# 250 class FPV quadcopter

**Who and why**
- Club pilots who fly by a live video view want an aircraft that is ready for their own propellers and radio, and that they can repair at the field.
- We expect to make 1,500 a year.

**What it is**
- A four-rotor aircraft of the 250 class (250 mm between diagonally opposite motors), with camera and video link, sold without propellers.

**Performance**
- Full thrust of 4.4 N from each motor, and at least three times the ready-to-fly weight in all.
- No more than 600 g with battery, without propellers.
- Survives a level landing that puts 25 N into the frame.
- Short flights with bursts of full throttle, outdoors, dry, 0 to 40 °C, from grass or tarmac.

**Size**
- Fits a case 300 x 250 x 120 mm, propellers off, antenna on.
- At least 30 mm between neighbouring propeller discs.
- Battery, and whatever holds it, at least 10 mm above flat ground.

**Must fit**
- Propellers: 127 mm diameter, 5 mm bore, hubs up to 6 mm thick.
- Battery: 11.1 V, 1,400 mAh, 86 x 34 x 22 mm, XT60 plug.
- Replacement motors with M3 holes on 16 and 19 mm circles.
- Replacement flight controllers with M3 holes on a 30.5 mm square.
- M12 camera lenses and SMA video antennas.

**Service**
- Battery changed without tools.
- A broken arm replaced with hand tools and no soldering.
- USB reachable without taking the aircraft apart.

**Shop and suppliers**
- A general model and light-engineering firm: machining, sheet work, moulding, casting, printing, electronics assembly, and the usual hobby and fastener catalogues.

---

**What the numbers ask for**

I put the motors at 191 mm across and 162 mm fore and aft, which gives a diagonal of 250 mm. The closest discs are then 162 - 127 = 35 mm apart. A square pattern would give 50 mm there, but the wider stance leaves more room between the discs for the body, camera and video gear.

Four motors at 4.4 N make 17.6 N. My mass budget is 494 g. With aluminium plates and all the wire I expect nearer 520 g, or 5.1 N, so the thrust ratio is about 3.4. The frame has two load cases: 4.4 N up at each motor, and 25 N down on landing.

**Arms that don't end at a joint**

Four separate arms would be cheap to replace, but each would have a bolted root where its bending moment is greatest. A single upper plate avoids the joints, but one bent arm then scraps a sheet 216 x 193 mm. I choose two wings, each running unbroken from motor to motor, with a separate deck between them. The deck sits edge to edge with the wings, and a small splice plate under each joint holds it with three M2 screws.

The front arm stands 61 mm out from its nearest standoff. In 2 mm sheet, about 25 mm is left across the standoff hole. Stress at full thrust is 4.4 x 61 / (25 x 2² / 6) = 16 MPa. Treated as a plain cantilever of that width, the arm gives about 16 N/mm, so the motor rises 0.3 mm. Stiffness and crashes set the thickness, not thrust.

Carbon sheet would save some 30 g. Aluminium 7075-T6 is about as stiff at the same thickness, and equally so in every direction, which suits rear arms swept by 14 degrees. It also bends in a crash where laminate splinters. The mass limit allows it, so wings, deck and splices are laser-cut 7075, tumbled and anodised. At 1,500 a year a flat laser profile needs no tooling.

**A lower plate that carries the current**

An ordinary lower plate with a distribution board on top would need another layer and its fixings. I make the 2 mm FR4 power board the lower plate itself. With 25 N at the middle of the 111 mm between the skid's bows, the moment is 694 N mm; over a 39 mm width that is 27 MPa, about the same as where strap slots and screw holes narrow it, and light for FR4, which stands over 300. The price is that a crash that cracks this plate also takes out the power supply.

Eight M3 standoffs hold the decks 20 mm apart. The flight controller settles that height: 8 mm spacers, a 1.2 mm board and 6.3 mm of mated plug make 15.5 mm, and the last 4.5 mm lets the wires turn over. Its holes are on the 30.5 mm square.

Two uprights of 1.5 mm phenolic laminate stand between the decks. The nose plate carries the camera and must insulate, because the camera board lies flat against it. The bulkhead props the rear wing beside its joint and arches over the rear speed controllers' wires. Both are routed, with tabs in slots, and stand 0.1 mm taller than the standoffs so that the frame screws pinch them.

**Thrust, torque and the propeller's grip**

Ideal air power for 4.4 N through a 127 mm disc is about 53 W. If the propeller is 55% efficient and turns at 20,000 rpm, the shaft needs 96 W / 2,094 rad/s = 0.046 N m. A bought 2206 outrunner of 2,300 rpm/V gives 0.05 N m at 12 A and 0.066 at 16 A, and runs at 25,500 rpm unloaded. It drives directly, since a reducer would only add mass. Two 3 x 7 x 3 bearings carry the shaft, and a clip and shim under the lower one take the thrust.

The adapter's stud is M5, for the 5 mm bore. With a 6 mm hub, 6.5 mm of stud still stands in the nut, a little over 4 mm of it in full thread. The clockwise pair has left-hand threads, so that propeller drag tightens every nut.

Each arm has four radial slots that take M3 screws on circles from 16 to 19 mm, and an 8 mm hole for the shaft's end and clip. A 13 x 6 mm slot passes the motor's 11.6 x 5.2 mm plug. Motors therefore come off without a soldering iron.

**Standing clear of the battery**

The pack hangs under the board, where it can be strapped and unplugged without disturbing anything. With the board 42 mm up, a 5 mm foam pad and the 22 mm pack leave 15 mm below, or 13.8 under the strap. The foam holds the pack clear of the 2.4 mm screw heads.

Bent metal rails with brackets would make a skid of several pieces. One PA6 moulding does it all: two bows and two 5 mm rails, 101 mm apart. The bows have flat undersides and sides bevelled by 15 degrees, so a plain two-plate mould releases them. In a level landing each leg takes 6.25 N at 31.5 mm from its screw, about 200 N mm, which is under 20 MPa across the hole; moist PA6 yields near 40.

**Wires and aerials**

The speed controllers are taped to the power board, not to the arms, where a crash would reach them first. Each is fed through a 15 A fuse. Its phase wires run out to a keyed three-pole connector under the arm, and the motor's own leads hang there in a slack loop. Signal leads have small plugs at the flight controller.

The receiver's two aerials run along cable-tie stalks into the open gap between the wings, away from the metal. The video transmitter is tied to the rear of the deck, its antenna stem to a bar of the rear wing. The battery socket lies under the tail with its mouth to the side.

**Putting it together**

1. Sockets and speed controllers go onto the power board first, and the supply wires are soldered while its underside is free.
2. Standoffs, pad, skid, receiver, flight controller and the two uprights follow.
3. The top is built on the bench with its motors and video transmitter.
4. It is lowered onto the standoffs and tabs, eight screws go in, and the motor and video leads are plugged in.

To change a wing, the top comes off the same way. The splice nuts are then in reach.

**Check against the brief**

- Class and propeller gap: met, 250 mm and 35 mm, against at least 30.
- Case: met, about 250 x 219 x 105 mm over lens, antenna, motors and nuts, in 300 x 250 x 120.
- Mass: met on paper, 494 g budgeted and about 520 g expected, of 600 g allowed; to be weighed.
- Thrust of 4.4 N a motor: to be tested with the chosen propeller. The ratio of three is then met at 3.4, or about 3.3 with propellers on.
- Level landing at 25 N: met by the sums above. All of it on one leg would be four times the stress, and I expect the nylon to bend or crack; if such landings count, which the buyer has yet to say, the bows must be thicker.
- Ground clearance: met, 13.8 mm for a least of 10.
- Propeller, battery, motor, controller, lens and antenna fits: met, by the sizes above, an M12 x 0.5 lens holder and an SMA jack.
- Battery change: met, one strap and one plug.
- Arm change: met without soldering, though the whole top must come off, and a rear wing also needs a new cable tie for the antenna.
- USB: met, from the side, with finger room in a notch of the deck.
- Pilot's own radio: not shown. The receiver is on a plug, but which radios it must match has to be settled.
- Full throttle at 0 °C: open until a cold pack's voltage under load is tested.
- Full throttle at 40 °C: missed. I estimate 100 °C at a speed controller in still air of 45 °C, which is where it throttles back, and far more if its leads draw off less heat than I assume. That leaves nothing in hand, so the speed controllers need power transistors of lower resistance; how low has to be worked out from their heat losses, then tested at full throttle in that heat, and they will cost more. The controllers drawn below don't have them yet, and the aircraft can't go on sale until they do.

Other weak spots: four motors at their 16 A peak draw 64 A through a 60 A battery connector, and 16 A through each 15 A fuse, for seconds only. Before release the speed controllers must cap each motor at 15 A, 60 A in all; full thrust needs about 11. The front pair's current passes under the compass; its return copper lies over and under it, but the remaining field has to be measured. I estimate that the arms ring near 100 Hz, which the motors pass at 6,000 rpm, so their idle speed must be set clear of that. The 0.1 mm pinch on the uprights depends on standoff length and routing both being held closely; the tolerances are still to be worked out. The motor leads' loops can catch in long grass, and must be tied up to the arms, which isn't in the model yet.

design.py (build123d, millimetres) builds the pieces and their assembly, and ends with product, the parts list, where each made piece names the folder of its shop programs. Its other words: bodies: what moves as one, the first standing still; joins: how the copies of a body hold; joints: a tree, each at 0 in the pose drawn; cables: drawn only; order: each copy with the way it comes from, and how far; show: about six seconds of the product at work; in_place: wound, tied or threaded where it sits; yearly: how many are made in a year; spec: the ratings, loads, sizes and flows of such a product; drives: what moves each axis; balances: it walks, flies, swims or balances. Part 1 of 2:

FILE: design.py
"""FPV quadcopter: two thin, stiff wings over a power board, four outrunners, camera and video link. The nose points to -y."""

import math

from build123d import *


# Levels
BOARD_Z = 42  # underside of the power board
BOARD_T = 2
DECK_GAP = 20
PLATE_T = 2
THIN_T = 1.5  # nose plate, bulkhead and splices
FLOOR_Z = BOARD_Z + BOARD_T
PLATE_Z = FLOOR_Z + DECK_GAP
TOP_Z = PLATE_Z + PLATE_T
M2_HOLE, M3_HOLE = 2.2, 3.2
CORNER_R, FINE_R = 1.5, 0.8  # routed corners

# Wings; outlines and paths give the +x half
MOTOR_X, MOTOR_Y = 95.5, 81
REAR_SWEEP = 14
TIP_R = 12.5
MOUNT_SHORT, MOUNT_LONG = 16, 19  # the 16 x 19 motor cross, M3
SHAFT_ROOM = 8
LEAD_SLOT_W, LEAD_SLOT_L, LEAD_SLOT_AT = 6, 13, 16.5  # passes the motor's plug; its outer end lies under the motor
SIGHT_D, SIGHT_AT = 3, 30.5
RAIL_SLOT_W = 3.2
NOSE_Y, NOSE_NOTCH = -88, 19
FRONT_EDGE = [(24, -97.5), (35.5, -97), (38, -99.5), (70, -96.5), (73, -93.5), (MOTOR_X, -92), (MOTOR_X, -70), (73, -69.5), (70.5, -66.5), (38, -65.5), (34.5, -68.5), (20, -55), (20, -47)]
FRONT_RAIL_SLOTS = [[(38.5, -70.5), (40, -69.3), (68.5, -70.3), (69.8, -71.8)], [(38, -94), (39.3, -95.3), (68.5, -92.7), (69.8, -91.2)]]
FRONT_POSTS = [(34.2, -73.2), (26.5, -94.5)]
VENT_X, VENT_YS, VENT_L, VENT_W = 6.8, (-64.3, -74.3), 7.5, 3.3
REAR_EDGE = [(20, 46.5), (34, 50.5), (38.5, 48.2), (73.5, 60.2), (75.5, 64), (98, 70), (93, 91.5), (70, 87), (65.5, 89.8), (30.5, 82), (28, 78), (20, 76.5), (11.5, 76.5), (7, 80)]
REAR_RAIL_SLOTS = [[(31.7, 77.6), (32.8, 78.7), (64.8, 85.7), (66.8, 84.4)], [(37.8, 53.2), (39.2, 52.5), (70.6, 63.2), (71.3, 64.9)]]
REAR_POSTS = [(43, 59.3), (39, 74.5)]
TAIL_WINDOW = [(10.5, 69.7), (12.5, 72), (6, 77)]
LABEL_L, LABEL_W, LABEL_T = 14.5, 10.5, 0.15
LABEL_FRONT, LABEL_REAR = (51, -83.5), (53.5, 71)

# Top deck and splices
DECK_Y = 0.5
DECK_HALF, DECK_SIDE, DECK_TAPER = 16, 46, 12.5  # its ends are cut at 45 degrees and let into the wings
SEAM = 0.3
NOTCH_L, NOTCH_DEEP = 22, 3.3
WINDOW_X, WINDOW_YS = 7.5, (21, 39.5)
WINDOW_W, WINDOW_L, WINDOW_EAR_W, WINDOW_EAR_L = 7.4, 9.4, 4.4, 11.6
CHEVRON = [(0, 6.5), (5.2, 11.3), (7.4, 9), (0, 1.8)]
CHEVRON_PITCH = 15
SPLICE_AT, SPLICE_PITCH = 54.5, 12
SPLICE_L, SPLICE_W = 32, 14

# Nose plate and bulkhead
TAB_W, TAB_SLOT_L, TAB_SLOT_W = 4.4, 7.6, 1.7
PINCH = 0.1  # their shoulders are this much higher than the standoffs, so that the frame screws clamp them
KEY_W = 6.5  # the lower tabs fill their slots and locate the plates
NOSE_TAB_X, NOSE_HALF, TONGUE_HALF, TONGUE_DROP = 26.5, 33, 18, 18
NOSE_MID_Y = NOSE_Y - THIN_T / 2
SENSOR_HOLE = 9
BULKHEAD_Y, BULKHEAD_HALF = 51.8, 31.5
BULKHEAD_TAB_X = 24
BULKHEAD_SIDE_X = 22
BULKHEAD_TOP_TAB_X = 6  # the upper tabs stand in the rear splice
ARCH_W, ARCH_H = 24, 12  # drops over the wires of the rear speed controllers

# Power board
BOARD_EDGE = [(NOSE_NOTCH, -93), (24, -99), (30.5, -99), (39, -73), (28, -62.5), (18, -62.5), (18, -59), (23, -58), (23, -50), (17.5, -47), (17.5, -23.5), (19.5, -19), (19.5, 25), (17, 29), (17, 46.5), (29, 48.5), (42, 53.5), (48.5, 58), (43, 79)]
SKID_X, SKID_YS = 19, (-54, 57)
SLOT_X, SLOT_W, SLOT_L = 10.2, 2.6, 23  # for the strap
SOCKET_X, SOCKET_Y, SOCKET_PITCH, SOCKET_PIN = 2.8, 71.1, 7.2, 2.7  # XT60PW, lying under the tail with its mouth to the right
LUG_AT, LUG_SPAN, LUG_SLOT = 6, 13.5, (1.7, 0.6)  # its two soldered mounting lugs
FRONT_FEEDS, REAR_FEEDS = [(6.6, -80), (2.3, -77)], [(3.3, 47.3), (9.8, 47.3)]  # wire holes for the speed controllers, clear of the skid and the pad
FEED_HOLE = 1.6  # for 20 AWG wire
CAMERA_SOCKET, VIDEO_SOCKET, BOARD_LINK = (-10, -52.5, 180), (-7.5, 21, 0), (11.5, 23.3, 0)  # x, y and angle

# Plugs
SH_PITCH, SH_DEEP, SH_HIGH, SH_MATED, SH_SET, SH_WALL, SH_GRIP = 1, 2.9, 4.25, 6.3, 0.45, 0.5, 3  # JST SH, top entry
THROTTLE_WAYS, RECEIVER_WAYS, CAMERA_WAYS, LINK_WAYS, VIDEO_WAYS = 2, 3, 3, 4, 5
MR30_W, MR30_T, MR30_PITCH, MR30_GRIP, MR30_BACK = 11.6, 5.2, 3.5, 5, 8  # MR30, three poles
MR30_AT = (-44.5, 2.5, -10)  # where a pair hangs under its arm, from the motor's mounting face
XT60_W, XT60_T, XT60_L, XT60_HEEL, XT60_GRIP, XT60_BACK = 15.5, 8.2, 18.2, 1.85, 7, 8.8
CUP_D, CUP_L = 4.8, 6  # the XT60 plug's solder cups in their sleeves
BALANCE_PLUG, BALANCE_AT, XH_PITCH = (12.3, 5.7, 7.7), (9, 20), 2.5  # JST XH, four ways; x and z at the back of the pack
SIGNAL_D, PHASE_D, FEED_D, MAIN_D = 0.8, 1.5, 1.8, 3.4  # wires, over their insulation
BEND = 3.05  # least bend radius of a wire, in diameters

# Skid
RAIL_D, RAIL_X = 5, 50.5
RAIL_TAIL, RAIL_BEND, RAIL_BEND_R, RAIL_TURN = 70.5, -71.5, 40, 50
BOW_W, BOW_T, BOW_BEVEL, BOW_EDGE_R = 12, 3.2, 15, 1.2
KNEE_R, LEG_ANGLE, LEG_LEAN = 4, 57, 5
FLARE_L, FLARE_W = 9, 19
SKID_HOLE, WASHER_T = 3.6, 0.5  # the holes allow for shrinkage, and washers spread the load on the nylon

# Motor; heights count from its mounting face
MOTOR_D = 27.8
FOOT_D, FOOT_H, WINDOW_H, RIM_H = 25, 4, 4.5, 6.3
CROSS_W, CROSS_R, BOWL_D = 7, 2.6, 25.2
TUBE_D, TUBE_H, COLLAR_D, TUBE_BORE = 9, 15.5, 10.6, 6
SHAFT_D, BEARING_D, BEARING_W, INNER_RING_D = 3, 7, 3, 4.3  # bearing 683
PRESS, RING_PRESS = 0.02, 0.06
BEARING_SEAT = BEARING_D - PRESS / 2
STATOR_SEAT = TUBE_D - 0.04  # room for retaining compound
GRIP = 0.06  # by which ties, shrunk sleeves and plugs are drawn into what they hold
LEAD_IN = 0.3
STATOR_D, STACK_Z, STACK_H, TEETH, TOOTH_W, YOKE_D = 22, 7.2, 6, 12, 2, 11.6
COIL_IN, COIL_OUT, COIL_END, COIL_W = 6.1, 9.9, 1.4, 3.2
MAGNETS, MAGNET_H, MAGNET_ARC, AIR_GAP = 14, 6.3, 21, 0.25
RING_BORE, RING_Z, RING_TOP = 25.4, 6.6, 15
SPIGOT_Z, CAVITY_D, CEILING_Z = 13.4, 22.8, 16  # the magnets stand against the spigot
COMB_W, COMB_T, COMB_L = 0.9, 1.2, 3  # teeth on the spigot set their pitch
FLAT_Z, HUB_D, HUB_Z = 15.8, 18, 19
SPOKE_IN, SPOKE_OUT, SPOKE_R = 2.5, 7.1, 3.5  # each spoke runs between these distances from the axis
SHIM_T, SHIM_D, END_PLAY = 0.5, 4.3, 0.1
CLIP_D, CLIP_T, GROOVE_D, GROOVE_W = 6, 0.6, 2.3, 0.7  # DIN 6799 2.3
CLIP_Z = -END_PLAY - SHIM_T - CLIP_T
SHAFT_LOW, SHAFT_TOP, NECK_D = -2.3, 20.6, 2.5  # the bell is pressed on the neck up to its shoulder, which sets the end play
FLANGE_D, FLANGE_T, FLANGE_PCD, SINK_D, SINK_DEEP = 14.5, 3, 9.5, 4, 2
PILOT_D, PILOT_DEEP = NECK_D + 0.03, 2
STUD_D, STUD_L, STUD_PITCH, STUD_PLAIN = 5, 12.5, 0.8, 1.4  # M5 for a propeller hub with a 5 mm bore, up to 6 thick
NUT_D, NUT_RIM, NUT_BODY_D, NUT_BARREL, OGIVE_R, OGIVE_TURN = 10, 1.3, 8.4, 7, 22, 23
NUT_MOUTH_D, NUT_MOUTH, NUT_THREAD, NUT_DRILL = 5.3, 1.6, 13.7, 14.7
TOMMY_D, TOMMY_Z = 1.8, 13.2
LEAD_W, LEAD_T, LEAD_Z, LEAD_BEND_AT, LEAD_BEND_R = 7.5, 2.6, 3, 16.2, 5
ROTOR_ANGLES = (20, 65, 5, -5)

# Flight controller, speed controllers, receiver
FC_Y, FC_SIZE, FC_HOLES, FC_T, FC_POST = 1, 36, 30.5, 1.2, 8  # the 30.5 mm stack pattern
FC_Z = FLOOR_Z + FC_POST
FC_SOCKET_X, FC_SOCKET_Y = 8.7, 15.4
THROTTLE_SOCKETS = [(FC_SOCKET_X, -FC_SOCKET_Y, 180), (-FC_SOCKET_X, -FC_SOCKET_Y, 180), (-FC_SOCKET_X, FC_SOCKET_Y, 0), (FC_SOCKET_X, FC_SOCKET_Y, 0)]  # x, y and angle
RECEIVER_SOCKET, FC_LINK = (0, -FC_SOCKET_Y, 180), (1.8, FC_SOCKET_Y, 0)
USB_SOCKET, SERIAL_SOCKET = (-15.2, 3, -90), (-14.6, -6.5, -90)
USB_BODY, USB_MOUTH_AT = (7.5, 5, 2.5), 3.2  # USB Micro-B
SERIAL_BODY, SERIAL_MOUTH_AT = (6, 4.25, 2.9), 2.6  # JST SH, four ways, side entry
PORTS, PORT_X, PORT_PITCH, PORT_HOLE = 7, 11.2, 2.54, 0.7  # spare solder holes, in three rows
ESC_L, ESC_W, ESC_T, ESC_PARTS, ESC_SLEEVE_L, SHRINK_T = 30, 13.5, 1.2, 1.4, 21, 0.3
ESC_PAD_X, ESC_PAD_Y = 13.3, 4.1  # supply and signal inboard, phases outboard
ESC_FRONT, ESC_REAR = (15.8, -72.3, -45), (20, 70, 0)  # x, y and angle
TAPE_L, TAPE_W, TAPE_T = 18, 10, 1
ESC_Z = FLOOR_Z + TAPE_T + SHRINK_T + ESC_PARTS
RECEIVER, RECEIVER_Y = (26, 16, 6), -41
POST_D, POST_H = 6, 10
TIE_W, TIE_T, TIE_HEAD = 2.5, 1, (5, 4.7, 3.6)
STALK_Z, STALK_STRAIGHT, STALK_R, STALK_TURN, STALK_SLEEVE = 51, 30, 130, 22, (6.5, 19.5)
STALK_ANGLES = (54, 120.5)

# Camera
CAMERA_Z = FLOOR_Z + DECK_GAP / 2
HOLDER_SIZE, HOLDER_BASE, HOLDER_D, HOLDER_L, HOLDER_SCREWS, EAR_D, EAR_L = 17, 5.5, 14.5, 12, 20, 5, 5.5
LENS_THREAD, LENS_D, LENS_RING, LENS_OUT, LENS_IN = 12, 14, 3.5, 20, 6  # M12 x 0.5 board lens
LENS_LOCK_AT, LENS_LOCK_TURN = 9.5, 13
RIB_W, RIB_H = 0.5, 0.3  # the seam along the top of the holder
GLASS_D, GLASS_Z = 9, 17.6  # front element
SENSOR_BOARD = (26, 17, 1.2)

# Video transmitter and antenna
VTX_W, VTX_L, VTX_T, VTX_Y = 20.5, 29, 1, 40.5
SHIELD = (17, 23, 3.6)
VTX_Z = TOP_Z + TAPE_T + SHIELD[2]
VTX_CHIP, VTX_CHIP_W = (1, -5), 6.5
VTX_ROWS = [(-1.5, -10.6, 0), (4.8, -10.6, 0), (-6.3, -4.5, 90), (7.3, -6, 90), (-3, 2.6, 90), (4.5, 7.3, 0), (4.5, 9.2, 0), (-0.2, 10.5, 90)]  # x, y and angle
VTX_PLUG_X, VTX_PLUG_Y, VTX_PLUG_H = -14.5, -5.5, 3.3
SMA_X, SMA_D, SMA_AF, SMA_NUT_AT, SMA_NUT_L = 5.5, 6.35, 8, 5, 10.3  # SMA, 1/4-36
SMA_Y, SMA_Z = VTX_Y + VTX_L / 2, VTX_Z + VTX_T / 2
BOOT_D, BOOT_L, STEM_D, STEM_L, COAX_D = 6.3, 12.5, 5, 20.5, 3.8
COAX_R, COAX_TURN, COAX_RUN, ANTENNA_ROLL = 24, 52, 14, -6
CAP_D, CAP_NECK_D, CAP_NECK, CAP_CONE, CAP_BAND, CAP_WALL = 35, 7, 3, 10, 3, 0.8
CAP_DOME = 12
VTX_TIE_Y, VTX_TIE_SKEW, STEM_TIE_Y, STEM_TIE_SKEW = 40.2, -11, 78, 37

# Battery
BATTERY, BATTERY_R = (34, 86, 22), 2
PAD_W, PAD_L, PAD_T = 24, 84, 5
BATTERY_TOP = BOARD_Z - PAD_T
STRAP_Y, STRAP_W, STRAP_T = -19, 20, 1.2
STRAP_END, STRAP_END_RS = (-35.5, 45), (2, 9)  # x and z of the free end, and its front and rear corners

UP = (Align.CENTER, Align.CENTER, Align.MIN)
DOWN = (Align.CENTER, Align.CENTER, Align.MAX)


def sin(angle):
    return math.sin(math.radians(angle))


def cos(angle):
    return math.cos(math.radians(angle))


def tan(angle):
    return math.tan(math.radians(angle))


def both_sides(half):
    """The points of the +x half, then their mirror images in the order that closes an outline."""
    return [*half, *[(-x, y) for x, y in reversed(half) if x]]


def rounded(points, radius):
    """A polygon with every corner rounded."""
    with BuildSketch(mode=Mode.PRIVATE) as shape:
        Polygon(*points, align=None)
        fillet(shape.vertices(), radius)
    return shape.sketch


def turned(profile):
    """A solid about z from its (radius, height) outline."""
    with BuildPart(mode=Mode.PRIVATE) as solid:
        with BuildSketch(Plane.XZ):
            Polygon(*profile, align=None)
        revolve(axis=Axis.Z)
    return solid.part


# Places that several pieces share: front left, front right, rear right, rear left
MOTORS = [Location((x, y, TOP_Z), angle) for x, y, angle in ((MOTOR_X, -MOTOR_Y, 0), (-MOTOR_X, -MOTOR_Y, 180), (-MOTOR_X, MOTOR_Y, 180 - REAR_SWEEP), (MOTOR_X, MOTOR_Y, REAR_SWEEP))]
ROTORS = [Location(motor.position, angle) for motor, angle in zip(MOTORS, ROTOR_ANGLES)]
ESCS = [Location((side * x, y, ESC_Z), angle if side > 0 else 180 - angle) for side, (x, y, angle) in ((1, ESC_FRONT), (-1, ESC_FRONT), (-1, ESC_REAR), (1, ESC_REAR))]
MOUNT_HOLES = [(span / 2 * cos(angle), span / 2 * sin(angle)) for span, angle in ((MOUNT_SHORT, 45), (MOUNT_LONG, 135), (MOUNT_SHORT, 225), (MOUNT_LONG, 315))]
FLANGE_HOLES = [(FLANGE_PCD / 2 * cos(angle), FLANGE_PCD / 2 * sin(angle)) for angle in (45, 135, 225, 315)]
POSTS = both_sides(FRONT_POSTS + REAR_POSTS)
FC_CORNERS = [(x * FC_HOLES / 2, y * FC_HOLES / 2) for x in (-1, 1) for y in (-1, 1)]
FC_POSTS = [(x, FC_Y + y) for x, y in FC_CORNERS]
SKID_HOLES = [(x, y) for y in SKID_YS for x in (SKID_X, -SKID_X)]
ESC_SUPPLY_PADS, ESC_PHASE_PADS = [(-ESC_PAD_X, k * ESC_PAD_Y) for k in (1, -1)], [(ESC_PAD_X, k * ESC_PAD_Y) for k in (-1, 0, 1)]
SPLICE_YS = (DECK_Y - SPLICE_AT, DECK_Y + SPLICE_AT)
SPLICE_SCREWS = [(x, y) for y in SPLICE_YS for x in (-SPLICE_PITCH, 0, SPLICE_PITCH)]
PORT_HOLES = [[(PORT_X + row * PORT_PITCH, ((PORTS - 1) / 2 - k) * PORT_PITCH) for k in range(PORTS)] for row in range(3)]  # signal, 5 V, ground
FEEDS = [[(side * x, y) for x, y in pads[::way]] for side, pads, way in ((1, FRONT_FEEDS, 1), (-1, FRONT_FEEDS, -1), (-1, REAR_FEEDS, 1), (1, REAR_FEEDS, 1))]  # plus, minus


# Frame
def rail_slot(path):
    """The long slot with hooked ends that leaves a rail along an arm."""
    with BuildSketch(mode=Mode.PRIVATE) as slot:
        for a, b in zip(path, path[1:]):
            SlotCenterPoint(((a[0] + b[0]) / 2, (a[1] + b[1]) / 2), b, RAIL_SLOT_W)
    return slot.sketch


def arm_cuts(y, sweep, rail_slots):
    """Motor mount, lead slot, sight hole and rail slots of both arms of a wing."""
    with BuildSketch(mode=Mode.PRIVATE) as cuts:
        with Locations(Location((MOTOR_X, y), sweep)):
            Circle(SHAFT_ROOM / 2)
            with PolarLocations((MOUNT_SHORT + MOUNT_LONG) / 4, 4, 45):
                SlotCenterToCenter((MOUNT_LONG - MOUNT_SHORT) / 2, M3_HOLE)
            with Locations((-LEAD_SLOT_AT, 0)):
                SlotOverall(LEAD_SLOT_L, LEAD_SLOT_W)
            with Locations((-SIGHT_AT, 0)):
                Circle(SIGHT_D / 2)
        for path in rail_slots:
            add(rail_slot(path))
        mirror(about=Plane.YZ)
    return cuts.sketch


def make_front_wing():
    seam_y = DECK_Y - DECK_SIDE - DECK_TAPER - SEAM
    seam_x = DECK_HALF - DECK_TAPER + SEAM / 2
    ear_y = FRONT_EDGE[-1][1]
    with BuildPart() as wing:
        with BuildSketch() as plan:
            Polygon(*both_sides([(NOSE_NOTCH, NOSE_Y), BOARD_EDGE[0], *FRONT_EDGE, (seam_x + ear_y - seam_y, ear_y), (seam_x, seam_y)]), align=None)
            with Locations(*both_sides([(MOTOR_X, -MOTOR_Y)])):
                Circle(TIP_R)
            fillet([v for v in plan.vertices() if abs(v.Y - NOSE_Y) > 0.1 and abs(v.X) < MOTOR_X], CORNER_R)
            fillet([v for v in plan.vertices() if abs(v.Y - NOSE_Y) < 0.1], FINE_R)
            add(arm_cuts(-MOTOR_Y, 0, FRONT_RAIL_SLOTS), mode=Mode.SUBTRACT)
            with Locations(*[Location((side * VENT_X, y), side * 45) for side in (1, -1) for y in VENT_YS]):
                SlotOverall(VENT_L, VENT_W, mode=Mode.SUBTRACT)
            with Locations(*both_sides([(NOSE_TAB_X, NOSE_MID_Y)])):
                SlotOverall(TAB_SLOT_L, TAB_SLOT_W, mode=Mode.SUBTRACT)
        extrude(amount=PLATE_T)
        with Locations(*both_sides(FRONT_POSTS)):
            Hole(M3_HOLE / 2)
        with Locations(*both_sides([(SPLICE_PITCH, SPLICE_YS[0])])):
            Hole(M2_HOLE / 2)
    return wing.part


def make_rear_wing():
    seam_y = DECK_Y + DECK_SIDE + DECK_TAPER + SEAM
    seam_x = DECK_HALF - DECK_TAPER + SEAM / 2
    ear_y = REAR_EDGE[0][1]
    with BuildPart() as wing:
        with BuildSketch() as plan:
            Polygon(*both_sides([(seam_x, seam_y), (seam_x + seam_y - ear_y, ear_y), *REAR_EDGE]), align=None)
            with Locations(*both_sides([(MOTOR_X, MOTOR_Y)])):
                Circle(TIP_R)
            fillet([v for v in plan.vertices() if abs(v.X) < MOTOR_X], CORNER_R)
            add(arm_cuts(MOTOR_Y, REAR_SWEEP, REAR_RAIL_SLOTS), mode=Mode.SUBTRACT)
            add(rounded(both_sides(TAIL_WINDOW), CORNER_R), mode=Mode.SUBTRACT)
        extrude(amount=PLATE_T)
        with Locations(*both_sides(REAR_POSTS)):
            Hole(M3_HOLE / 2)
        with Locations(*both_sides([(SPLICE_PITCH, SPLICE_YS[1])])):
            Hole(M2_HOLE / 2)
    return wing.part


def make_top_deck():
    aft = [(DECK_HALF - NOTCH_DEEP, NOTCH_L / 2), (DECK_HALF, NOTCH_L / 2), (DECK_HALF, DECK_SIDE), (DECK_HALF - DECK_TAPER, DECK_SIDE + DECK_TAPER)]
    with BuildPart() as deck:
        with BuildSketch():
            add(rounded(both_sides([(x, -y) for x, y in reversed(aft)] + aft), CORNER_R))
            with Locations(*both_sides([(WINDOW_X, way * y) for y in WINDOW_YS for way in (1, -1)])):
                SlotOverall(WINDOW_L, WINDOW_W, rotation=90, mode=Mode.SUBTRACT)
                RectangleRounded(WINDOW_EAR_W, WINDOW_EAR_L, FINE_R, mode=Mode.SUBTRACT)
            with Locations((0, 0), (0, -CHEVRON_PITCH)):
                add(rounded(both_sides(CHEVRON), FINE_R), mode=Mode.SUBTRACT)
        extrude(amount=PLATE_T)
        with Locations((0, SPLICE_AT), (0, -SPLICE_AT)):
            Hole(M2_HOLE / 2)
    return deck.part


def make_splice_plate():
    with BuildPart() as splice:
        with BuildSketch():
            RectangleRounded(SPLICE_L, SPLICE_W, 2 * CORNER_R)
            with Locations(*both_sides([(BULKHEAD_TOP_TAB_X, BULKHEAD_Y - SPLICE_YS[1])])):
                SlotOverall(TAB_SLOT_L, TAB_SLOT_W, mode=Mode.SUBTRACT)
        extrude(amount=THIN_T)
        with GridLocations(SPLICE_PITCH, 0, 3, 1):
            Hole(M2_HOLE / 2)
    return splice.part


def tab(x, y, length, width):
    """The four corners of a tab on a level edge, toward +x."""
    return [(x - width / 2, y), (x - width / 2, y + length), (x + width / 2, y + length), (x + width / 2, y)]


def key_corners(plan, x, y):
    """The roots of the two lower tabs, which are relieved instead of rounded."""
    return [v for v in plan.vertices() if abs(v.Y - y) < 0.01 and abs(abs(v.X) - x) < KEY_W / 2 + 0.01]


def key_reliefs(x, y):
    return both_sides([(x + side * (KEY_W / 2 + FINE_R), y) for side in (-1, 1)])


def make_nose_plate():
    """Lies flat; y is the height above the lens axis."""
    edge, top_tab = (DECK_GAP + PINCH) / 2, PLATE_T - PINCH / 2
    chin = -DECK_GAP / 2 - TONGUE_DROP
    half = [(TONGUE_HALF, chin), (TONGUE_HALF, -edge), *tab(NOSE_TAB_X, -edge, PINCH / 2 - BOARD_T, KEY_W), (NOSE_HALF, -edge), (NOSE_HALF, edge), *tab(NOSE_TAB_X, edge, top_tab, TAB_W)[::-1], (TONGUE_HALF, edge), (TONGUE_HALF, edge + top_tab)]
    with BuildPart() as plate:
        with BuildSketch() as plan:
            Polygon(*both_sides(half), align=None)
            fillet(plan.vertices().group_by(Axis.Y)[0], 2 * CORNER_R)
            fillet([v for v in plan.vertices() if v.Y > -edge - BOARD_T - 1 and v not in key_corners(plan, NOSE_TAB_X, -edge)], FINE_R)
            with Locations(*key_reliefs(NOSE_TAB_X, -edge)):
                Circle(FINE_R, mode=Mode.SUBTRACT)
            Circle(SENSOR_HOLE / 2, mode=Mode.SUBTRACT)
            with Locations(Location((-13.5, 7), -45), Location((-12, -19), 45), Location((12, -19), -45), Location((0, -17), 90)):  # slots for other camera boards
                SlotOverall(7, M2_HOLE, mode=Mode.SUBTRACT)
            with Locations(*both_sides([(9, chin + 3)])):  # tie slots
                SlotOverall(4, TAB_SLOT_W, mode=Mode.SUBTRACT)
            with Locations((13, 6.8)):  # lead window
                RectangleRounded(6, 4.5, FINE_R, mode=Mode.SUBTRACT)
        extrude(amount=THIN_T)
        with GridLocations(HOLDER_SCREWS, 0, 2, 1):
            Hole(M2_HOLE / 2)
    return plate.part


def make_bulkhead():
    """Lies flat; y is the height above the power board."""
    foot, head = -PINCH / 2, DECK_GAP + PINCH / 2
    notch_x, notch_y = SPLICE_L / 2 + 1, DECK_GAP - 2 * THIN_T  # clears the splice
    half = [(ARCH_W / 2, ARCH_H), (ARCH_W / 2, foot), *tab(BULKHEAD_TAB_X, foot, -BOARD_T - foot, KEY_W), (BULKHEAD_HALF, foot), (BULKHEAD_HALF, head), (notch_x, head), (notch_x, notch_y),
            *tab(BULKHEAD_TOP_TAB_X, notch_y, 2 * THIN_T - PINCH, TAB_W)[::-1]]
    with BuildPart() as plate:
        with BuildSketch() as plan:
            Polygon(*half, (0, notch_y), (0, ARCH_H), align=None)
            fillet([v for v in plan.vertices() if v.X > 0.01 and v not in key_corners(plan, BULKHEAD_TAB_X, foot)], FINE_R)
            mirror(about=Plane.YZ)
            with Locations(*key_reliefs(BULKHEAD_TAB_X, foot)):
                Circle(FINE_R, mode=Mode.SUBTRACT)
            with Locations(*both_sides([(BULKHEAD_SIDE_X, 8.5)])):
                RectangleRounded(5, 8, FINE_R, mode=Mode.SUBTRACT)
        extrude(amount=THIN_T)
    return plate.part


def bow_section(plane, width):
    """Flat below, with bevelled sides and round upper edges."""
    with BuildSketch(plane, mode=Mode.PRIVATE) as section:
        Trapezoid(width, BOW_T, 90 - BOW_BEVEL, align=(Align.CENTER, Align.MIN))
        fillet(section.vertices().group_by(Axis.Y)[-1], BOW_EDGE_R)
    return section.sketch


# The underside of a bow, as (x, z): level to the knee, then down to the widest line of the rail
BOW_Z = BOARD_Z - BOW_T
LEG_FOOT = ((2 * RAIL_X - RAIL_D) / 2, RAIL_D / 2)
KNEE_END_Z = BOW_Z - KNEE_R * (1 - cos(LEG_ANGLE))
KNEE_END = (LEG_FOOT[0] - (KNEE_END_Z - LEG_FOOT[1]) / tan(LEG_ANGLE), KNEE_END_Z)
KNEE_X = KNEE_END[0] - KNEE_R * sin(LEG_ANGLE)


def make_skid():
    r = RAIL_D / 2
    leg_l = (KNEE_END_Z - r) / sin(LEG_ANGLE) + r * cos(LEG_ANGLE)
    down = Vector(cos(LEG_ANGLE), -LEG_LEAN / leg_l, -sin(LEG_ANGLE))
    with BuildPart() as skid:
        with BuildLine(Plane.YZ.offset(RAIL_X)) as rail:
            run = Line((RAIL_TAIL, r), (RAIL_BEND, r))
            JernArc(run @ 1, run % 1, RAIL_BEND_R, -RAIL_TURN)
        with BuildSketch(Plane((RAIL_X, RAIL_TAIL, r), x_dir=(1, 0, 0), z_dir=(0, -1, 0))):
            Circle(r)
        sweep(path=rail.line)
        fillet(skid.edges().filter_by(GeomType.CIRCLE).sort_by(Axis.Y)[-1], BOW_EDGE_R)
        with Locations(Plane(rail.line @ 1, x_dir=(1, 0, 0), z_dir=rail.line % 1)):
            Sphere(r, arc_size1=0, align=UP)
        for y in SKID_YS:
            crown = Plane((KNEE_X, y, BOW_Z), x_dir=(0, 1, 0), z_dir=(1, 0, 0))
            leg = Plane((KNEE_END[0], y, KNEE_END_Z), x_dir=(0, 1, 0), z_dir=(cos(LEG_ANGLE), 0, -sin(LEG_ANGLE)))
            extrude(bow_section(crown, BOW_W), amount=KNEE_X, dir=(-1, 0, 0))
            revolve(bow_section(crown, BOW_W), Axis((KNEE_X, y, BOW_Z - KNEE_R), (0, 1, 0)), LEG_ANGLE)
            extrude(bow_section(leg, BOW_W), amount=(down * (leg_l - FLARE_L)).length, dir=down)
            loft([bow_section(leg, BOW_W + (FLARE_W - BOW_W) * part**3).moved(Location(down * (leg_l - FLARE_L * (1 - part)))) for part in (0, 0.35, 0.7, 1)])
        mirror(about=Plane.YZ)
        with Locations(*[(x, y, BOARD_Z) for x, y in SKID_HOLES]):
            Hole(SKID_HOLE / 2, BOW_T)
    return skid.part


PAD_NOTCH = SLOT_X - SLOT_W / 2 - 0.5  # for the strap
PAD_OUTLINE = both_sides([(PAD_W / 2, -PAD_L / 2), (PAD_W / 2, STRAP_Y - SLOT_L / 2), (PAD_NOTCH, STRAP_Y - SLOT_L / 2), (PAD_NOTCH, STRAP_Y + SLOT_L / 2), (PAD_W / 2, STRAP_Y + SLOT_L / 2), (PAD_W / 2, PAD_L / 2)])


def make_battery_pad():
    with BuildPart() as pad:
        extrude(rounded(PAD_OUTLINE, CORNER_R), amount=PAD_T)
    return pad.part


# Circuit boards
def make_power_board():
    with BuildPart() as board:
        with BuildSketch() as plan:
            Polygon(*both_sides([(NOSE_NOTCH, NOSE_Y), *BOARD_EDGE]), align=None)
            fillet([v for v in plan.vertices() if abs(v.Y - NOSE_Y) > 0.1], CORNER_R)
            fillet([v for v in plan.vertices() if abs(v.Y - NOSE_Y) < 0.1], FINE_R)
            with Locations(*both_sides([(NOSE_TAB_X, NOSE_MID_Y), (BULKHEAD_TAB_X, BULKHEAD_Y)])):
                SlotOverall(TAB_SLOT_L, TAB_SLOT_W, mode=Mode.SUBTRACT)
            with Locations(*both_sides([(SLOT_X, STRAP_Y)])):
                SlotOverall(SLOT_L, SLOT_W, rotation=90, mode=Mode.SUBTRACT)
            with Locations((SOCKET_X - LUG_AT, SOCKET_Y)):
                with GridLocations(0, LUG_SPAN, 1, 2):
                    SlotOverall(*LUG_SLOT, mode=Mode.SUBTRACT)
        extrude(amount=BOARD_T)
        with Locations(*POSTS, *FC_POSTS, *SKID_HOLES):
            Hole(M3_HOLE / 2)
        with Locations(*[(SOCKET_X, SOCKET_Y + side * SOCKET_PITCH / 2) for side in (1, -1)]):
            Hole(SOCKET_PIN / 2)
        with Locations(*[pad for feed in FEEDS for pad in feed]):
            Hole(FEED_HOLE / 2)
    return board.part


def make_flight_controller():
    with BuildPart() as board:
        with BuildSketch():
            RectangleRounded(FC_SIZE, FC_SIZE, (FC_SIZE - FC_HOLES) / 2)
        extrude(amount=FC_T)
        with Locations(*FC_CORNERS):
            Hole(M3_HOLE / 2)
        with Locations(*[hole for row in PORT_HOLES for hole in row]):
            Hole(PORT_HOLE / 2)
    return board.part


def make_speed_controller():
    with BuildPart() as board:
        with BuildSketch():
            RectangleRounded(ESC_L, ESC_W, FINE_R)
        extrude(amount=ESC_T)
        with Locations(*ESC_SUPPLY_PADS, *ESC_PHASE_PADS):
            Hole(FEED_HOLE / 2)
    return board.part


# Motor, bought complete and balanced
def make_motor_base():
    bore, seat, tube = TUBE_BORE / 2, BEARING_SEAT / 2, STATOR_SEAT / 2
    with BuildPart() as base:
        add(turned([
            (seat + LEAD_IN, 0), (FOOT_D / 2, 0), (MOTOR_D / 2, FOOT_H), (MOTOR_D / 2, RIM_H), (COLLAR_D / 2, RIM_H), (COLLAR_D / 2, STACK_Z), (tube, STACK_Z),
            (tube, TUBE_H - LEAD_IN), (tube - LEAD_IN, TUBE_H), (seat + LEAD_IN, TUBE_H), (seat, TUBE_H - LEAD_IN), (seat, TUBE_H - BEARING_W),
            (bore, TUBE_H - BEARING_W), (bore, BEARING_W), (seat, BEARING_W), (seat, LEAD_IN)]))
        with BuildSketch(Plane.XY.offset(FOOT_H)):  # bowl under the windings
            Circle(BOWL_D / 2)
            Circle(COLLAR_D / 2, mode=Mode.SUBTRACT)
        extrude(amount=RIM_H - FOOT_H, mode=Mode.SUBTRACT)
        with BuildSketch():  # air and lead windows between the arms of the cross
            with PolarLocations(CROSS_W / 2 / sin(45), 4):
                RectangleRounded(MOTOR_D, MOTOR_D, CROSS_R, rotation=-45, align=(Align.MIN, Align.MIN))
        extrude(amount=WINDOW_H, mode=Mode.SUBTRACT)
        with Locations(*[(x, y, FOOT_H) for x, y in MOUNT_HOLES]):
            Hole(3 / 2, FOOT_H)  # M3
    return base.part


def make_bell():
    spigot, bore = (RING_BORE + RING_PRESS) / 2, (NECK_D - PRESS) / 2
    with BuildPart() as bell:
        add(turned([
            (bore, TUBE_H + LEAD_IN / 2), (bore + LEAD_IN / 2, TUBE_H), (SHIM_D / 2, TUBE_H), (SHIM_D / 2, CEILING_Z),  # a boss bears on the upper inner ring
            (CAVITY_D / 2, CEILING_Z), (CAVITY_D / 2, SPIGOT_Z), (spigot - LEAD_IN, SPIGOT_Z), (spigot, SPIGOT_Z + LEAD_IN), (spigot, RING_TOP),
            (MOTOR_D / 2, RING_TOP), (MOTOR_D / 2, CEILING_Z), (HUB_D / 2, HUB_Z), (bore, HUB_Z)]))
        with BuildSketch(Plane.XY.offset(SPIGOT_Z)):  # a tooth between each two magnets
            with PolarLocations((CAVITY_D + COMB_T) / 2, MAGNETS, (360 / MAGNETS + MAGNET_ARC) / 2):
                Rectangle(COMB_T, COMB_W)
        extrude(amount=-COMB_L)
        with BuildSketch(Plane.XY.offset(FLAT_Z)):  # four flats leave the spokes and open the windows
            with PolarLocations(0, 4):
                with Locations((SPOKE_IN, -SPOKE_OUT)):
                    RectangleRounded(MOTOR_D, MOTOR_D, SPOKE_R, align=(Align.MAX, Align.MAX))
            Circle(MOTOR_D / 2 + 1, mode=Mode.INTERSECT)
        extrude(amount=HUB_Z - FLAT_Z, mode=Mode.SUBTRACT)
        with Locations(*[(x, y, HUB_Z) for x, y in FLANGE_HOLES]):
            Hole(2 / 2, HUB_Z - CEILING_Z)  # M2
    return bell.part


def make_flux_ring():
    with BuildPart() as ring:
        with BuildSketch(Plane.XY.offset(RING_Z)):
            Circle(MOTOR_D / 2)
            Circle(RING_BORE / 2, mode=Mode.SUBTRACT)
        extrude(amount=RING_TOP - RING_Z)
        chamfer(ring.edges().filter_by(GeomType.CIRCLE).group_by(Axis.Z)[-1].sort_by(SortBy.RADIUS)[0], LEAD_IN)
    return ring.part


def make_shaft():
    with BuildPart() as shaft:
        with Locations((0, 0, SHAFT_LOW)):
            Cylinder(SHAFT_D / 2, TUBE_H - SHAFT_LOW, align=UP)
            Cylinder(NECK_D / 2, SHAFT_TOP - SHAFT_LOW, align=UP)
        ends = shaft.edges().filter_by(GeomType.CIRCLE).group_by(Axis.Z)
        chamfer(ends[0] + ends[-1], LEAD_IN)
        with BuildSketch(Plane.XY.offset(CLIP_Z)):
            Circle(SHAFT_D)
            Circle(GROOVE_D / 2, mode=Mode.SUBTRACT)
        extrude(amount=GROOVE_W, mode=Mode.SUBTRACT)
    return shaft.part


def make_adapter():
    """The stud's thread is cut right-handed or left-handed."""
    with BuildPart() as adapter:
        Cylinder(FLANGE_D / 2, FLANGE_T, align=UP)
        with Locations((0, 0, FLANGE_T)):
            Cylinder(STUD_D / 2, STUD_L, align=UP)
        chamfer(adapter.edges().group_by(Axis.Z)[-1], 2 * LEAD_IN)
        add(turned([(0, 0), (PILOT_D / 2 + LEAD_IN, 0), (PILOT_D / 2, LEAD_IN), (PILOT_D / 2, PILOT_DEEP), (0, PILOT_DEEP)]), mode=Mode.SUBTRACT)
        with Locations(*[(x, y, FLANGE_T) for x, y in FLANGE_HOLES]):
            CounterBoreHole(M2_HOLE / 2, SINK_D / 2, SINK_DEEP)
    return adapter.part


# The nut's nose: a long arc, then a ball
OGIVE_END = (NUT_BODY_D / 2 - OGIVE_R * (1 - cos(OGIVE_TURN)), NUT_BARREL + OGIVE_R * sin(OGIVE_TURN))
NUT_TIP_R = OGIVE_END[0] / cos(OGIVE_TURN)
NUT_H = OGIVE_END[1] + NUT_TIP_R * (1 - sin(OGIVE_TURN))


def make_bullet_nut():
    """Tapped right-handed or left-handed."""
    core = (STUD_D - STUD_PITCH) / 2
    with BuildPart() as nut:
        with BuildSketch(Plane.XZ):
            with BuildLine():
                Polyline((0, NUT_H), (0, 0), (NUT_D / 2, 0), (NUT_D / 2, NUT_RIM), (NUT_BODY_D / 2, NUT_RIM + NUT_D - NUT_BODY_D), (NUT_BODY_D / 2, NUT_BARREL))
                RadiusArc((NUT_BODY_D / 2, NUT_BARREL), OGIVE_END, -OGIVE_R)
                RadiusArc(OGIVE_END, (0, NUT_H), -NUT_TIP_R)
            make_face()
        revolve(axis=Axis.Z)
        add(turned([(0, 0), (NUT_MOUTH_D / 2, 0), (NUT_MOUTH_D / 2, NUT_MOUTH), (STUD_D / 2, NUT_MOUTH), (STUD_D / 2, NUT_THREAD), (core, NUT_THREAD), (core, NUT_DRILL), (0, NUT_DRILL + core / tan(59))]), mode=Mode.SUBTRACT)
        with Locations((0, 0, TOMMY_Z)):
            Cylinder(TOMMY_D / 2, NUT_D, rotation=(90, 0, 0), mode=Mode.SUBTRACT)
    return nut.part


def make_stator_core():
    with BuildPart() as core:
        with BuildSketch(Plane.XY.offset(STACK_Z)):
            Circle(STATOR_D / 2)
            Circle(COIL_OUT + 0.4, mode=Mode.SUBTRACT)
            with PolarLocations(STATOR_D / 2, TEETH, 180 / TEETH):  # slot mouths
                Rectangle(3, 1.2, mode=Mode.SUBTRACT)
            with PolarLocations((YOKE_D + STATOR_D) / 4 - 0.3, TEETH):
                Rectangle((STATOR_D - YOKE_D) / 2, TOOTH_W)
            Circle(YOKE_D / 2)
            Circle(TUBE_D / 2, mode=Mode.SUBTRACT)
        extrude(amount=STACK_H)
    return core.part


def make_winding():
    length = COIL_OUT - COIL_IN
    with BuildPart() as coil:
        with BuildSketch(Plane.YZ.offset(COIL_IN)):
            RectangleRounded(COIL_W, STACK_H + 2 * COIL_END, 1.2)
            Rectangle(TOOTH_W, STACK_H, mode=Mode.SUBTRACT)
        extrude(amount=length)
    with BuildPart() as winding:
        with Locations((0, 0, STACK_Z + STACK_H / 2)):
            with PolarLocations(0, TEETH):
                add(coil.part)
        with BuildSketch(Plane.XY.offset(STACK_Z - COIL_END - 0.4)):  # the crossovers, under the coils
            Circle(COIL_IN + 2.5)
            Circle(COIL_IN + 0.5, mode=Mode.SUBTRACT)
        extrude(amount=0.8)
    return winding.part


def make_motor_lead():
    """The three phase wires in their flat sleeve, from the winding to the slot in the arm."""
    root = COIL_IN + 1.5
    with BuildPart() as lead:
        with BuildLine(Plane.XZ) as way:
            run = Line((-root - 2, LEAD_Z), (-LEAD_BEND_AT, LEAD_Z))
            JernArc(run @ 1, run % 1, LEAD_BEND_R, 45)
        with BuildSketch(Plane.YZ.offset(-root - 2)):
            with Locations((0, LEAD_Z)):
                SlotOverall(LEAD_W, LEAD_T)
        sweep(path=way.line)
        with Locations((-root - 1, 0, LEAD_Z - 0.7)):
            Box(3, 3.6, STACK_Z - COIL_END - LEAD_Z + 0.3, align=UP)
    return lead.part


def make_magnet():
    with BuildPart() as magnet:
        with BuildSketch(Plane.XZ):
            with Locations((STATOR_D / 2 + AIR_GAP, SPIGOT_Z - MAGNET_H)):
                Rectangle((RING_BORE - STATOR_D) / 2 - AIR_GAP, MAGNET_H, align=(Align.MIN, Align.MIN))
        revolve(axis=Axis.Z, revolution_arc=MAGNET_ARC)
    return magnet.part


# Standard parts
def make_sleeve(outside, bore, length):
    """Bearing rings, shims, washers and round posts."""
    with BuildPart() as sleeve:
        with BuildSketch():
            Circle(outside / 2)
            Circle(bore / 2, mode=Mode.SUBTRACT)
        extrude(amount=length)
    return sleeve.part


def make_outer_ring():
    with BuildPart() as ring:
        race, shield = TUBE_BORE / 2 - 0.15, INNER_RING_D / 2 + 0.05
        add(turned([(race, 0), (BEARING_D / 2, 0), (BEARING_D / 2, BEARING_W), (race, BEARING_W), (race, BEARING_W - 0.3), (shield, BEARING_W - 0.3), (shield, 0.3), (race, 0.3)]))
    return ring.part


def make_e_clip():
    with BuildPart() as clip:
        with BuildSketch():
            Circle(CLIP_D / 2)
            Circle(GROOVE_D / 2, mode=Mode.SUBTRACT)
            Rectangle(CLIP_D, 0.85 * GROOVE_D, align=(Align.MIN, Align.CENTER), mode=Mode.SUBTRACT)  # the mouth
        extrude(amount=CLIP_T)
    return clip.part


def make_hexagon(flats, bore, length):
    """Standoffs and nuts."""
    with BuildPart() as hexagon:
        with BuildSketch():
            RegularPolygon(flats / 2, 6, major_radius=False, rotation=30)
            Circle(bore / 2, mode=Mode.SUBTRACT)
        extrude(amount=length)
    return hexagon.part


def make_lock_nut(d, flats, body, height):
    with BuildPart() as nut:
        add(make_hexagon(flats, d, body))
        add(turned([(d / 2, body), (0.47 * flats, body), (0.47 * flats, height - 0.4), (0.4 * flats, height), (d / 2, height)]))
    return nut.part


def make_pan_screw(d, length, head_d, head_h):
    with BuildPart() as screw:
        Cylinder(head_d / 2, head_h, align=UP)
        fillet(screw.edges().group_by(Axis.Z)[-1], 0.55 * head_h)
        Cylinder(d / 2, length, align=DOWN)
        with BuildSketch(Plane.XZ):  # cross recess
            Polygon((-d / 2, head_h), (-d / 8, 0.3 * head_h), (d / 8, 0.3 * head_h), (d / 2, head_h), align=None)
        wing = extrude(amount=d / 9, both=True, mode=Mode.SUBTRACT)
        add(wing.rotate(Axis.Z, 90), mode=Mode.SUBTRACT)
    return screw.part


def make_socket_screw(d, length, head_d, head_h, key, edge_r):
    with BuildPart() as screw:
        Cylinder(head_d / 2, head_h, align=UP)
        fillet(screw.edges().group_by(Axis.Z)[-1], edge_r)
        Cylinder(d / 2, length, align=DOWN)
        with BuildSketch(Plane.XY.offset(head_h)):
            RegularPolygon(key / 2, 6, major_radius=False)
        extrude(amount=-0.6 * head_h, mode=Mode.SUBTRACT)
    return screw.part


def make_set_screw():
    with BuildPart() as screw:
        Cylinder(1, 2, align=DOWN)
        with BuildSketch():
            RegularPolygon(0.45, 6, major_radius=False)
        extrude(amount=-0.8, mode=Mode.SUBTRACT)
    return screw.part


def make_block(size, radius):
    """Battery, receiver, shield can and tape pads."""
    with BuildPart() as block:
        Box(*size, align=UP)
        fillet(block.edges() if size[2] > 2 * radius else block.edges().filter_by(Axis.Z), radius)
    return block.part


def make_label():
    with BuildPart() as label:
        with BuildSketch():
            Ellipse(LABEL_W / 2, LABEL_L / 2)
        extrude(amount=LABEL_T)
    return label.part


def make_controller_sleeve():
    """Shrunk onto the edges of the board and over its parts."""
    with BuildPart() as sleeve:
        with BuildSketch(Plane.YZ):
            with Locations((0, ESC_T / 2)):
                RectangleRounded(ESC_W + 2 * SHRINK_T, ESC_T + 2 * (ESC_PARTS + SHRINK_T), 2 * SHRINK_T)
                RectangleRounded(ESC_W - 2 * SHRINK_T, ESC_T + 2 * ESC_PARTS, SHRINK_T, mode=Mode.SUBTRACT)
                Rectangle(ESC_W - GRIP, ESC_T - GRIP, mode=Mode.SUBTRACT)
        extrude(amount=ESC_SLEEVE_L / 2, both=True)
    return sleeve.part


# Camera; z runs forward from the nose plate
def make_lens_holder():
    with BuildPart() as holder:
        with BuildSketch():
            RectangleRounded(HOLDER_SIZE, HOLDER_SIZE, 1)
        extrude(amount=HOLDER_BASE)
        with BuildSketch():
            SlotCenterToCenter(HOLDER_SCREWS, EAR_D)
        extrude(amount=EAR_L)
        Cylinder(HOLDER_D / 2, HOLDER_L, align=UP)
        with Locations((0, HOLDER_D / 2, 0)):
            Box(RIB_W, 2 * RIB_H, HOLDER_L, align=UP)
        Cylinder(LENS_THREAD / 2, HOLDER_L, align=UP, mode=Mode.SUBTRACT)
        with GridLocations(HOLDER_SCREWS, 0, 2, 1):
            Hole(2 / 2)  # M2
        with BuildSketch(Plane.XZ.rotated((0, 0, LENS_LOCK_TURN))):  # for the focus lock
            with Locations((0, LENS_LOCK_AT)):
                Circle(2 / 2)
        extrude(amount=-HOLDER_D, mode=Mode.SUBTRACT)
    return holder.part


def make_lens_barrel():
    with BuildPart() as lens:
        neck = LENS_OUT - LENS_RING
        add(turned([(0, LENS_IN), (LENS_THREAD / 2, LENS_IN), (LENS_THREAD / 2, neck), (LENS_D / 2, neck), (LENS_D / 2, LENS_OUT - 0.4), (LENS_D / 2 - 0.4, LENS_OUT), (5.6, LENS_OUT),
                    (GLASS_D / 2 - 0.5, GLASS_Z + 1.4), (GLASS_D / 2 - 0.5, GLASS_Z + 1), (GLASS_D / 2, GLASS_Z + 1), (GLASS_D / 2, GLASS_Z), (0, GLASS_Z)]))
    return lens.part


def make_lens_glass():
    with BuildPart() as glass:
        with BuildSketch(Plane.XZ):
            with BuildLine():
                Polyline((0, LENS_OUT - 0.2), (0, GLASS_Z), (GLASS_D / 2, GLASS_Z), (GLASS_D / 2, GLASS_Z + 1), (GLASS_D / 2 - 0.5, GLASS_Z + 1))
                RadiusArc((GLASS_D / 2 - 0.5, GLASS_Z + 1), (0, LENS_OUT - 0.2), -7.5)
            make_face()
        revolve(axis=Axis.Z)
    return glass.part


def make_camera_board():
    with BuildPart() as board:
        Box(*SENSOR_BOARD, align=DOWN)
        Box(6, 6, 1.2, align=UP)  # image sensor
        with Locations((0, -3, -SENSOR_BOARD[2])):  # signal processor
            Box(7, 7, 1, align=DOWN)
        with Locations((0, 4, -SENSOR_BOARD[2])):  # three-pin socket and plug
            Box(7, 3.2, 4, align=DOWN)
        with GridLocations(HOLDER_SCREWS, 0, 2, 1):
            Hole(M2_HOLE / 2)
    return board.part


# Video transmitter; its origin is the middle of the board's underside
def make_transmitter_board():
    with BuildPart() as board:
        Box(VTX_W, VTX_L, VTX_T, align=UP)
        for x, y, size in ((*VTX_CHIP, (VTX_CHIP_W, VTX_CHIP_W, 0.9)), (2, 4, (3.5, 3.5, 0.9)), (-7.5, 9, (5, 5, 2.5)), (-2.8, 8, (2, 3, 1)), (-4, -9, (2.8, 1.5, 1))):  # chips and choke
            with Locations((x, y, VTX_T)):
                Box(*size, align=UP)
    return board.part


def make_tinned_row(count, pitch, size):
    """Channel pads, the processor's pins, and rows of chip parts."""
    with BuildPart() as row:
        Box((count - 1) * pitch, 0.2, 0.05, align=UP)
        with GridLocations(pitch, 0, count, 1):
            Box(*size, align=UP)
    return row.part

def make_transmitter_plug():
    """Side-entry socket with its plug."""
    with BuildPart() as plug:
        with Locations((-9, VTX_PLUG_Y - 0.5, VTX_T)):
            Box(3.6, 15, VTX_PLUG_H, align=UP)
        with Locations((VTX_PLUG_X, VTX_PLUG_Y, VTX_T + 0.3)):
            Box(4, 12, VTX_PLUG_H - 0.3, align=(Align.MIN, Align.CENTER, Align.MIN))
        with Locations((VTX_PLUG_X + 1.5, VTX_PLUG_Y, VTX_T + VTX_PLUG_H)):
            with GridLocations(0, 1.5, 1, 7):  # contact lances
                Box(2, 0.4, 0.4, align=DOWN, mode=Mode.SUBTRACT)
    return plug.part


# Antenna; z runs aft from the edge of the transmitter, y points down
def make_antenna_jack():
    with BuildPart() as jack:
        Box(SMA_D, SMA_D, 1.6, align=UP)
        Cylinder(SMA_D / 2, SMA_NUT_AT + 4.5, align=UP)
        with GridLocations(SMA_D - 1, VTX_T + 1, 2, 2):  # legs, astride the board
            Box(1, 1, 4, align=DOWN)
        with Locations((0, -VTX_T / 2 - 0.4)):
            Box(1, 0.8, 3.5, align=DOWN)
    return jack.part


def make_antenna_nut():
    with BuildPart() as nut:
        with BuildSketch(Plane.XY.offset(SMA_NUT_AT + 3)):
            RegularPolygon(SMA_AF / 2, 6, major_radius=False, rotation=10)
        extrude(amount=SMA_NUT_L - 4)
        with Locations((0, 0, SMA_NUT_AT)):
            Cylinder(SMA_AF / 2 - 0.1, SMA_NUT_L, align=UP)
            Cylinder(SMA_D / 2, 4.5, align=UP, mode=Mode.SUBTRACT)
    return nut.part


STEM_AT = SMA_NUT_AT + SMA_NUT_L
CAP = Location((0, COAX_R * (1 - cos(COAX_TURN)), STEM_AT + STEM_L + COAX_R * sin(COAX_TURN)), (-COAX_TURN, 0, 0)) * Location((0, 0, COAX_RUN))


def make_antenna_stem():
    with BuildPart() as stem:
        with BuildLine(Plane.YZ) as way:
            bend = JernArc((0, STEM_AT + STEM_L), (0, 1), COAX_R, -COAX_TURN)
            Line(bend @ 1, bend @ 1 + (bend % 1) * (COAX_RUN + CAP_CONE))
        with BuildSketch(Plane.XY.offset(STEM_AT + STEM_L)):
            Circle(COAX_D / 2)
        sweep(path=way.line)
        add(turned([(0, STEM_AT), (BOOT_D / 2, STEM_AT), (BOOT_D / 2, STEM_AT + BOOT_L), (STEM_D / 2, STEM_AT + BOOT_L + 1), (STEM_D / 2, STEM_AT + STEM_L - 1), (COAX_D / 2, STEM_AT + STEM_L), (0, STEM_AT + STEM_L)]))
    return stem.part


def make_antenna_cap():
    r, shoulder = CAP_D / 2, CAP_CONE + CAP_BAND
    with BuildPart() as cap:
        with BuildSketch(Plane.XZ):
            with BuildLine():
                Polyline((COAX_D / 2, CAP_NECK + 2), (COAX_D / 2, 0), (CAP_NECK_D / 2 - 0.6, 0), (CAP_NECK_D / 2, 0.6), (CAP_NECK_D / 2, CAP_NECK))
                RadiusArc((CAP_NECK_D / 2, CAP_NECK), (r, CAP_CONE), 30)
                Polyline((r, CAP_CONE), (r, shoulder), (r - 1.5, shoulder))
                RadiusArc((r - 1.5, shoulder), (0, shoulder + CAP_DOME), -r)
                Line((0, shoulder + CAP_DOME), (0, shoulder + CAP_DOME - CAP_WALL))
                RadiusArc((0, shoulder + CAP_DOME - CAP_WALL), (r - 1.5 - CAP_WALL, shoulder - CAP_WALL), r - CAP_WALL)
                Line((r - 1.5 - CAP_WALL, shoulder - CAP_WALL), (r - 1.5 - CAP_WALL, CAP_CONE + CAP_WALL / 2))
                RadiusArc((r - 1.5 - CAP_WALL, CAP_CONE + CAP_WALL / 2), (COAX_D / 2, CAP_NECK + 2), -30)
            make_face()
        revolve(axis=Axis.Z)
    return cap.part


def make_antenna_lobes():
    """Three leaning loops of wire on the end of the coax."""
    with BuildPart() as lobes:
        with Locations((0, 0, CAP_CONE)):
            Cylinder(1.5, 5, align=UP)
        with Locations((0, 0, CAP_CONE + 3.5)):
            with PolarLocations(6.4, 3):
                Torus(5.8, 0.4, rotation=(30, -12, 0))
    return lobes.part


# Cable ties
def make_tie(loop, skew, head):
    """A tie drawn tight round an (x, z) outline, slanting by skew in plan, its tail cut off."""
    with BuildPart() as tie:
        with BuildSketch(Plane.XZ.rotated((0, 0, skew))):
            inside = Polygon(*[(x / cos(skew), z) for x, z in loop], align=None)
            offset(amount=TIE_T)
            add(inside, mode=Mode.SUBTRACT)
        extrude(amount=TIE_W / 2, dir=(0, 1, 0), both=True)
        with Locations(head):
            add(make_block(TIE_HEAD, 0.6))
    return tie.part


def make_transmitter_tie():
    under, top, edge = PLATE_Z - VTX_Z, VTX_T + VTX_PLUG_H, VTX_W / 2
    leg = SHIELD[0] / 2 + 0.3
    return make_tie([(-leg, under), (leg, under), (leg, -SHIELD[2]), (edge, 0), (edge, VTX_T), (8, VTX_T + 1.2), (-7.2, top), (VTX_PLUG_X, top), (VTX_PLUG_X, VTX_T + 0.3), (-leg, -SHIELD[2])], VTX_TIE_SKEW, Location((0, 0, under - TIE_HEAD[2]), VTX_TIE_SKEW))


def make_stem_tie():
    r, under = BOOT_D / 2, PLATE_Z - SMA_Z
    crown = [(r / cos(11.25) * cos(11.25 + 22.5 * k), r / cos(11.25) * sin(11.25 + 22.5 * k)) for k in range(8)]
    return make_tie([(-r, under), (r, under), *crown], STEM_TIE_SKEW, Location((r + 3, 1.2, under + PLATE_T)))


def make_aerial_tie():
    """Drawn round its post; the tail is left on as a stalk."""
    with BuildPart() as tie:
        with BuildSketch():
            Circle(POST_D / 2 + TIE_T)
            Circle((POST_D - GRIP) / 2, mode=Mode.SUBTRACT)
            with Locations((POST_D / 2 + TIE_T / 2, 0)):
                Rectangle(STALK_STRAIGHT - (POST_D + TIE_T) / 2, TIE_T, align=(Align.MIN, Align.CENTER))
        extrude(amount=TIE_W / 2, both=True)
        with BuildSketch(Plane.YZ.offset(STALK_STRAIGHT)):
            Rectangle(TIE_T, TIE_W)
        revolve(axis=Axis((STALK_STRAIGHT, -STALK_R, 0), (0, 0, -1)), revolution_arc=STALK_TURN)
        with Locations(Location((POST_D / 2 + TIE_T / 2, 0, 0), (0, 90, 90))):
            add(make_block(TIE_HEAD, 0.6))
    return tie.part


STALK_BEND = Axis((STALK_STRAIGHT, -STALK_R, 0), (0, 0, -1))


def make_aerial_sleeve():
    """Heat-shrink over the stalk and the live end of an aerial."""
    with BuildPart() as sleeve:
        with BuildSketch(Plane.YZ.offset(STALK_STRAIGHT), mode=Mode.PRIVATE) as section:
            RectangleRounded(TIE_T + 1.5, TIE_W + 0.9, 1)
            Rectangle(TIE_T - GRIP, TIE_W - GRIP, mode=Mode.SUBTRACT)
        revolve(section.sketch.rotate(STALK_BEND, STALK_SLEEVE[0]), STALK_BEND, STALK_SLEEVE[1] - STALK_SLEEVE[0])
    return sleeve.part


# Battery
def make_strap():
    """Hook-and-loop strap: over the board, down both slots, round the battery; its free end curls up on the right."""
    side, under, leg = BATTERY[0] / 2, BATTERY_TOP - BATTERY[2], SLOT_X - SLOT_W / 2
    with BuildPart() as strap:
        with BuildSketch(Plane.XZ) as section:
            Polygon(*both_sides([(side, under), (side, BATTERY_TOP), (leg, BATTERY_TOP), (leg, FLOOR_Z)]), align=None)
            inside = fillet([v for v in section.vertices() if abs(v.X) > leg + 1], BATTERY_R)
            offset(amount=STRAP_T)
            with BuildLine():
                ThreePointArc((-side - STRAP_T / 2, 29), (-28, 35), STRAP_END)
            trace(line_width=STRAP_T)
            add(inside, mode=Mode.SUBTRACT)
        extrude(amount=STRAP_W / 2, both=True)
        with BuildSketch() as plan:  # the free end is cut round
            with Locations((STRAP_END[0] - STRAP_T / 2, 0)):
                Rectangle(2 * BATTERY[0], STRAP_W, align=(Align.MIN, Align.CENTER))
            for corner, radius in zip(plan.vertices().group_by(Axis.X)[0].sort_by(Axis.Y), STRAP_END_RS):
                fillet(plan.vertices().sort_by_distance(corner)[0], radius)
        extrude(amount=PLATE_Z, mode=Mode.INTERSECT)
    return strap.part


def make_strap_tab():
    with BuildPart() as pull:
        with BuildSketch() as plan:
            Rectangle(11.5, STRAP_W, align=(Align.MIN, Align.CENTER))
            fillet(plan.vertices().group_by(Axis.X)[-1], 5)
        extrude(amount=2 * STRAP_T)
    return pull.part


# Plugs and sockets
def xt60_section(inset):
    """Keyed by two cut corners."""
    with BuildSketch(mode=Mode.PRIVATE) as section:
        Rectangle(XT60_W - 2 * inset, XT60_T - 2 * inset)
        chamfer(section.vertices().group_by(Axis.X)[0], 2.5 - inset / 2)
    return section.sketch


def make_battery_socket():
    """z runs from the pins to the mouth, y into the board."""
    reach = XT60_T / 2 + BOARD_T + 1
    with BuildPart() as socket:
        extrude(xt60_section(0).moved(Location((0, 0, -XT60_HEEL))), amount=XT60_L)
        extrude(xt60_section(0.8).moved(Location((0, 0, XT60_L - XT60_HEEL))), amount=-XT60_GRIP, mode=Mode.SUBTRACT)
        with BuildSketch(Plane.XZ):
            with GridLocations(SOCKET_PITCH, 0, 2, 1):
                Circle(SOCKET_PIN / 2 - 0.1)
            with Locations((0, LUG_AT)):
                with GridLocations(LUG_SPAN, 0, 2, 1):
                    Rectangle(0.4, 1.2)
        extrude(amount=-reach)
    return socket.part


def make_battery_plug():
    with BuildPart() as plug:
        extrude(xt60_section(0), amount=XT60_BACK)
        extrude(xt60_section(0.8 - GRIP / 2), amount=-XT60_GRIP)
        with GridLocations(SOCKET_PITCH, 0, 2, 1):
            Cylinder(CUP_D / 2, XT60_BACK + CUP_L, align=UP)
    return plug.part


def mr30_section(inset):
    """Keyed by one round end."""
    with BuildSketch(mode=Mode.PRIVATE) as section:
        Rectangle(MR30_W - 2 * inset, MR30_T - 2 * inset)
        fillet(section.vertices().group_by(Axis.X)[0], MR30_T / 2 - inset - 0.1)
        fillet(section.vertices().group_by(Axis.X)[-1], CORNER_R - inset)
    return section.sketch


def make_motor_plug():
    """On the motor's lead; its shroud covers the pins."""
    with BuildPart() as plug:
        extrude(mr30_section(0), amount=MR30_GRIP + MR30_BACK)
        extrude(mr30_section(0.6), amount=MR30_GRIP, mode=Mode.SUBTRACT)
    return plug.part
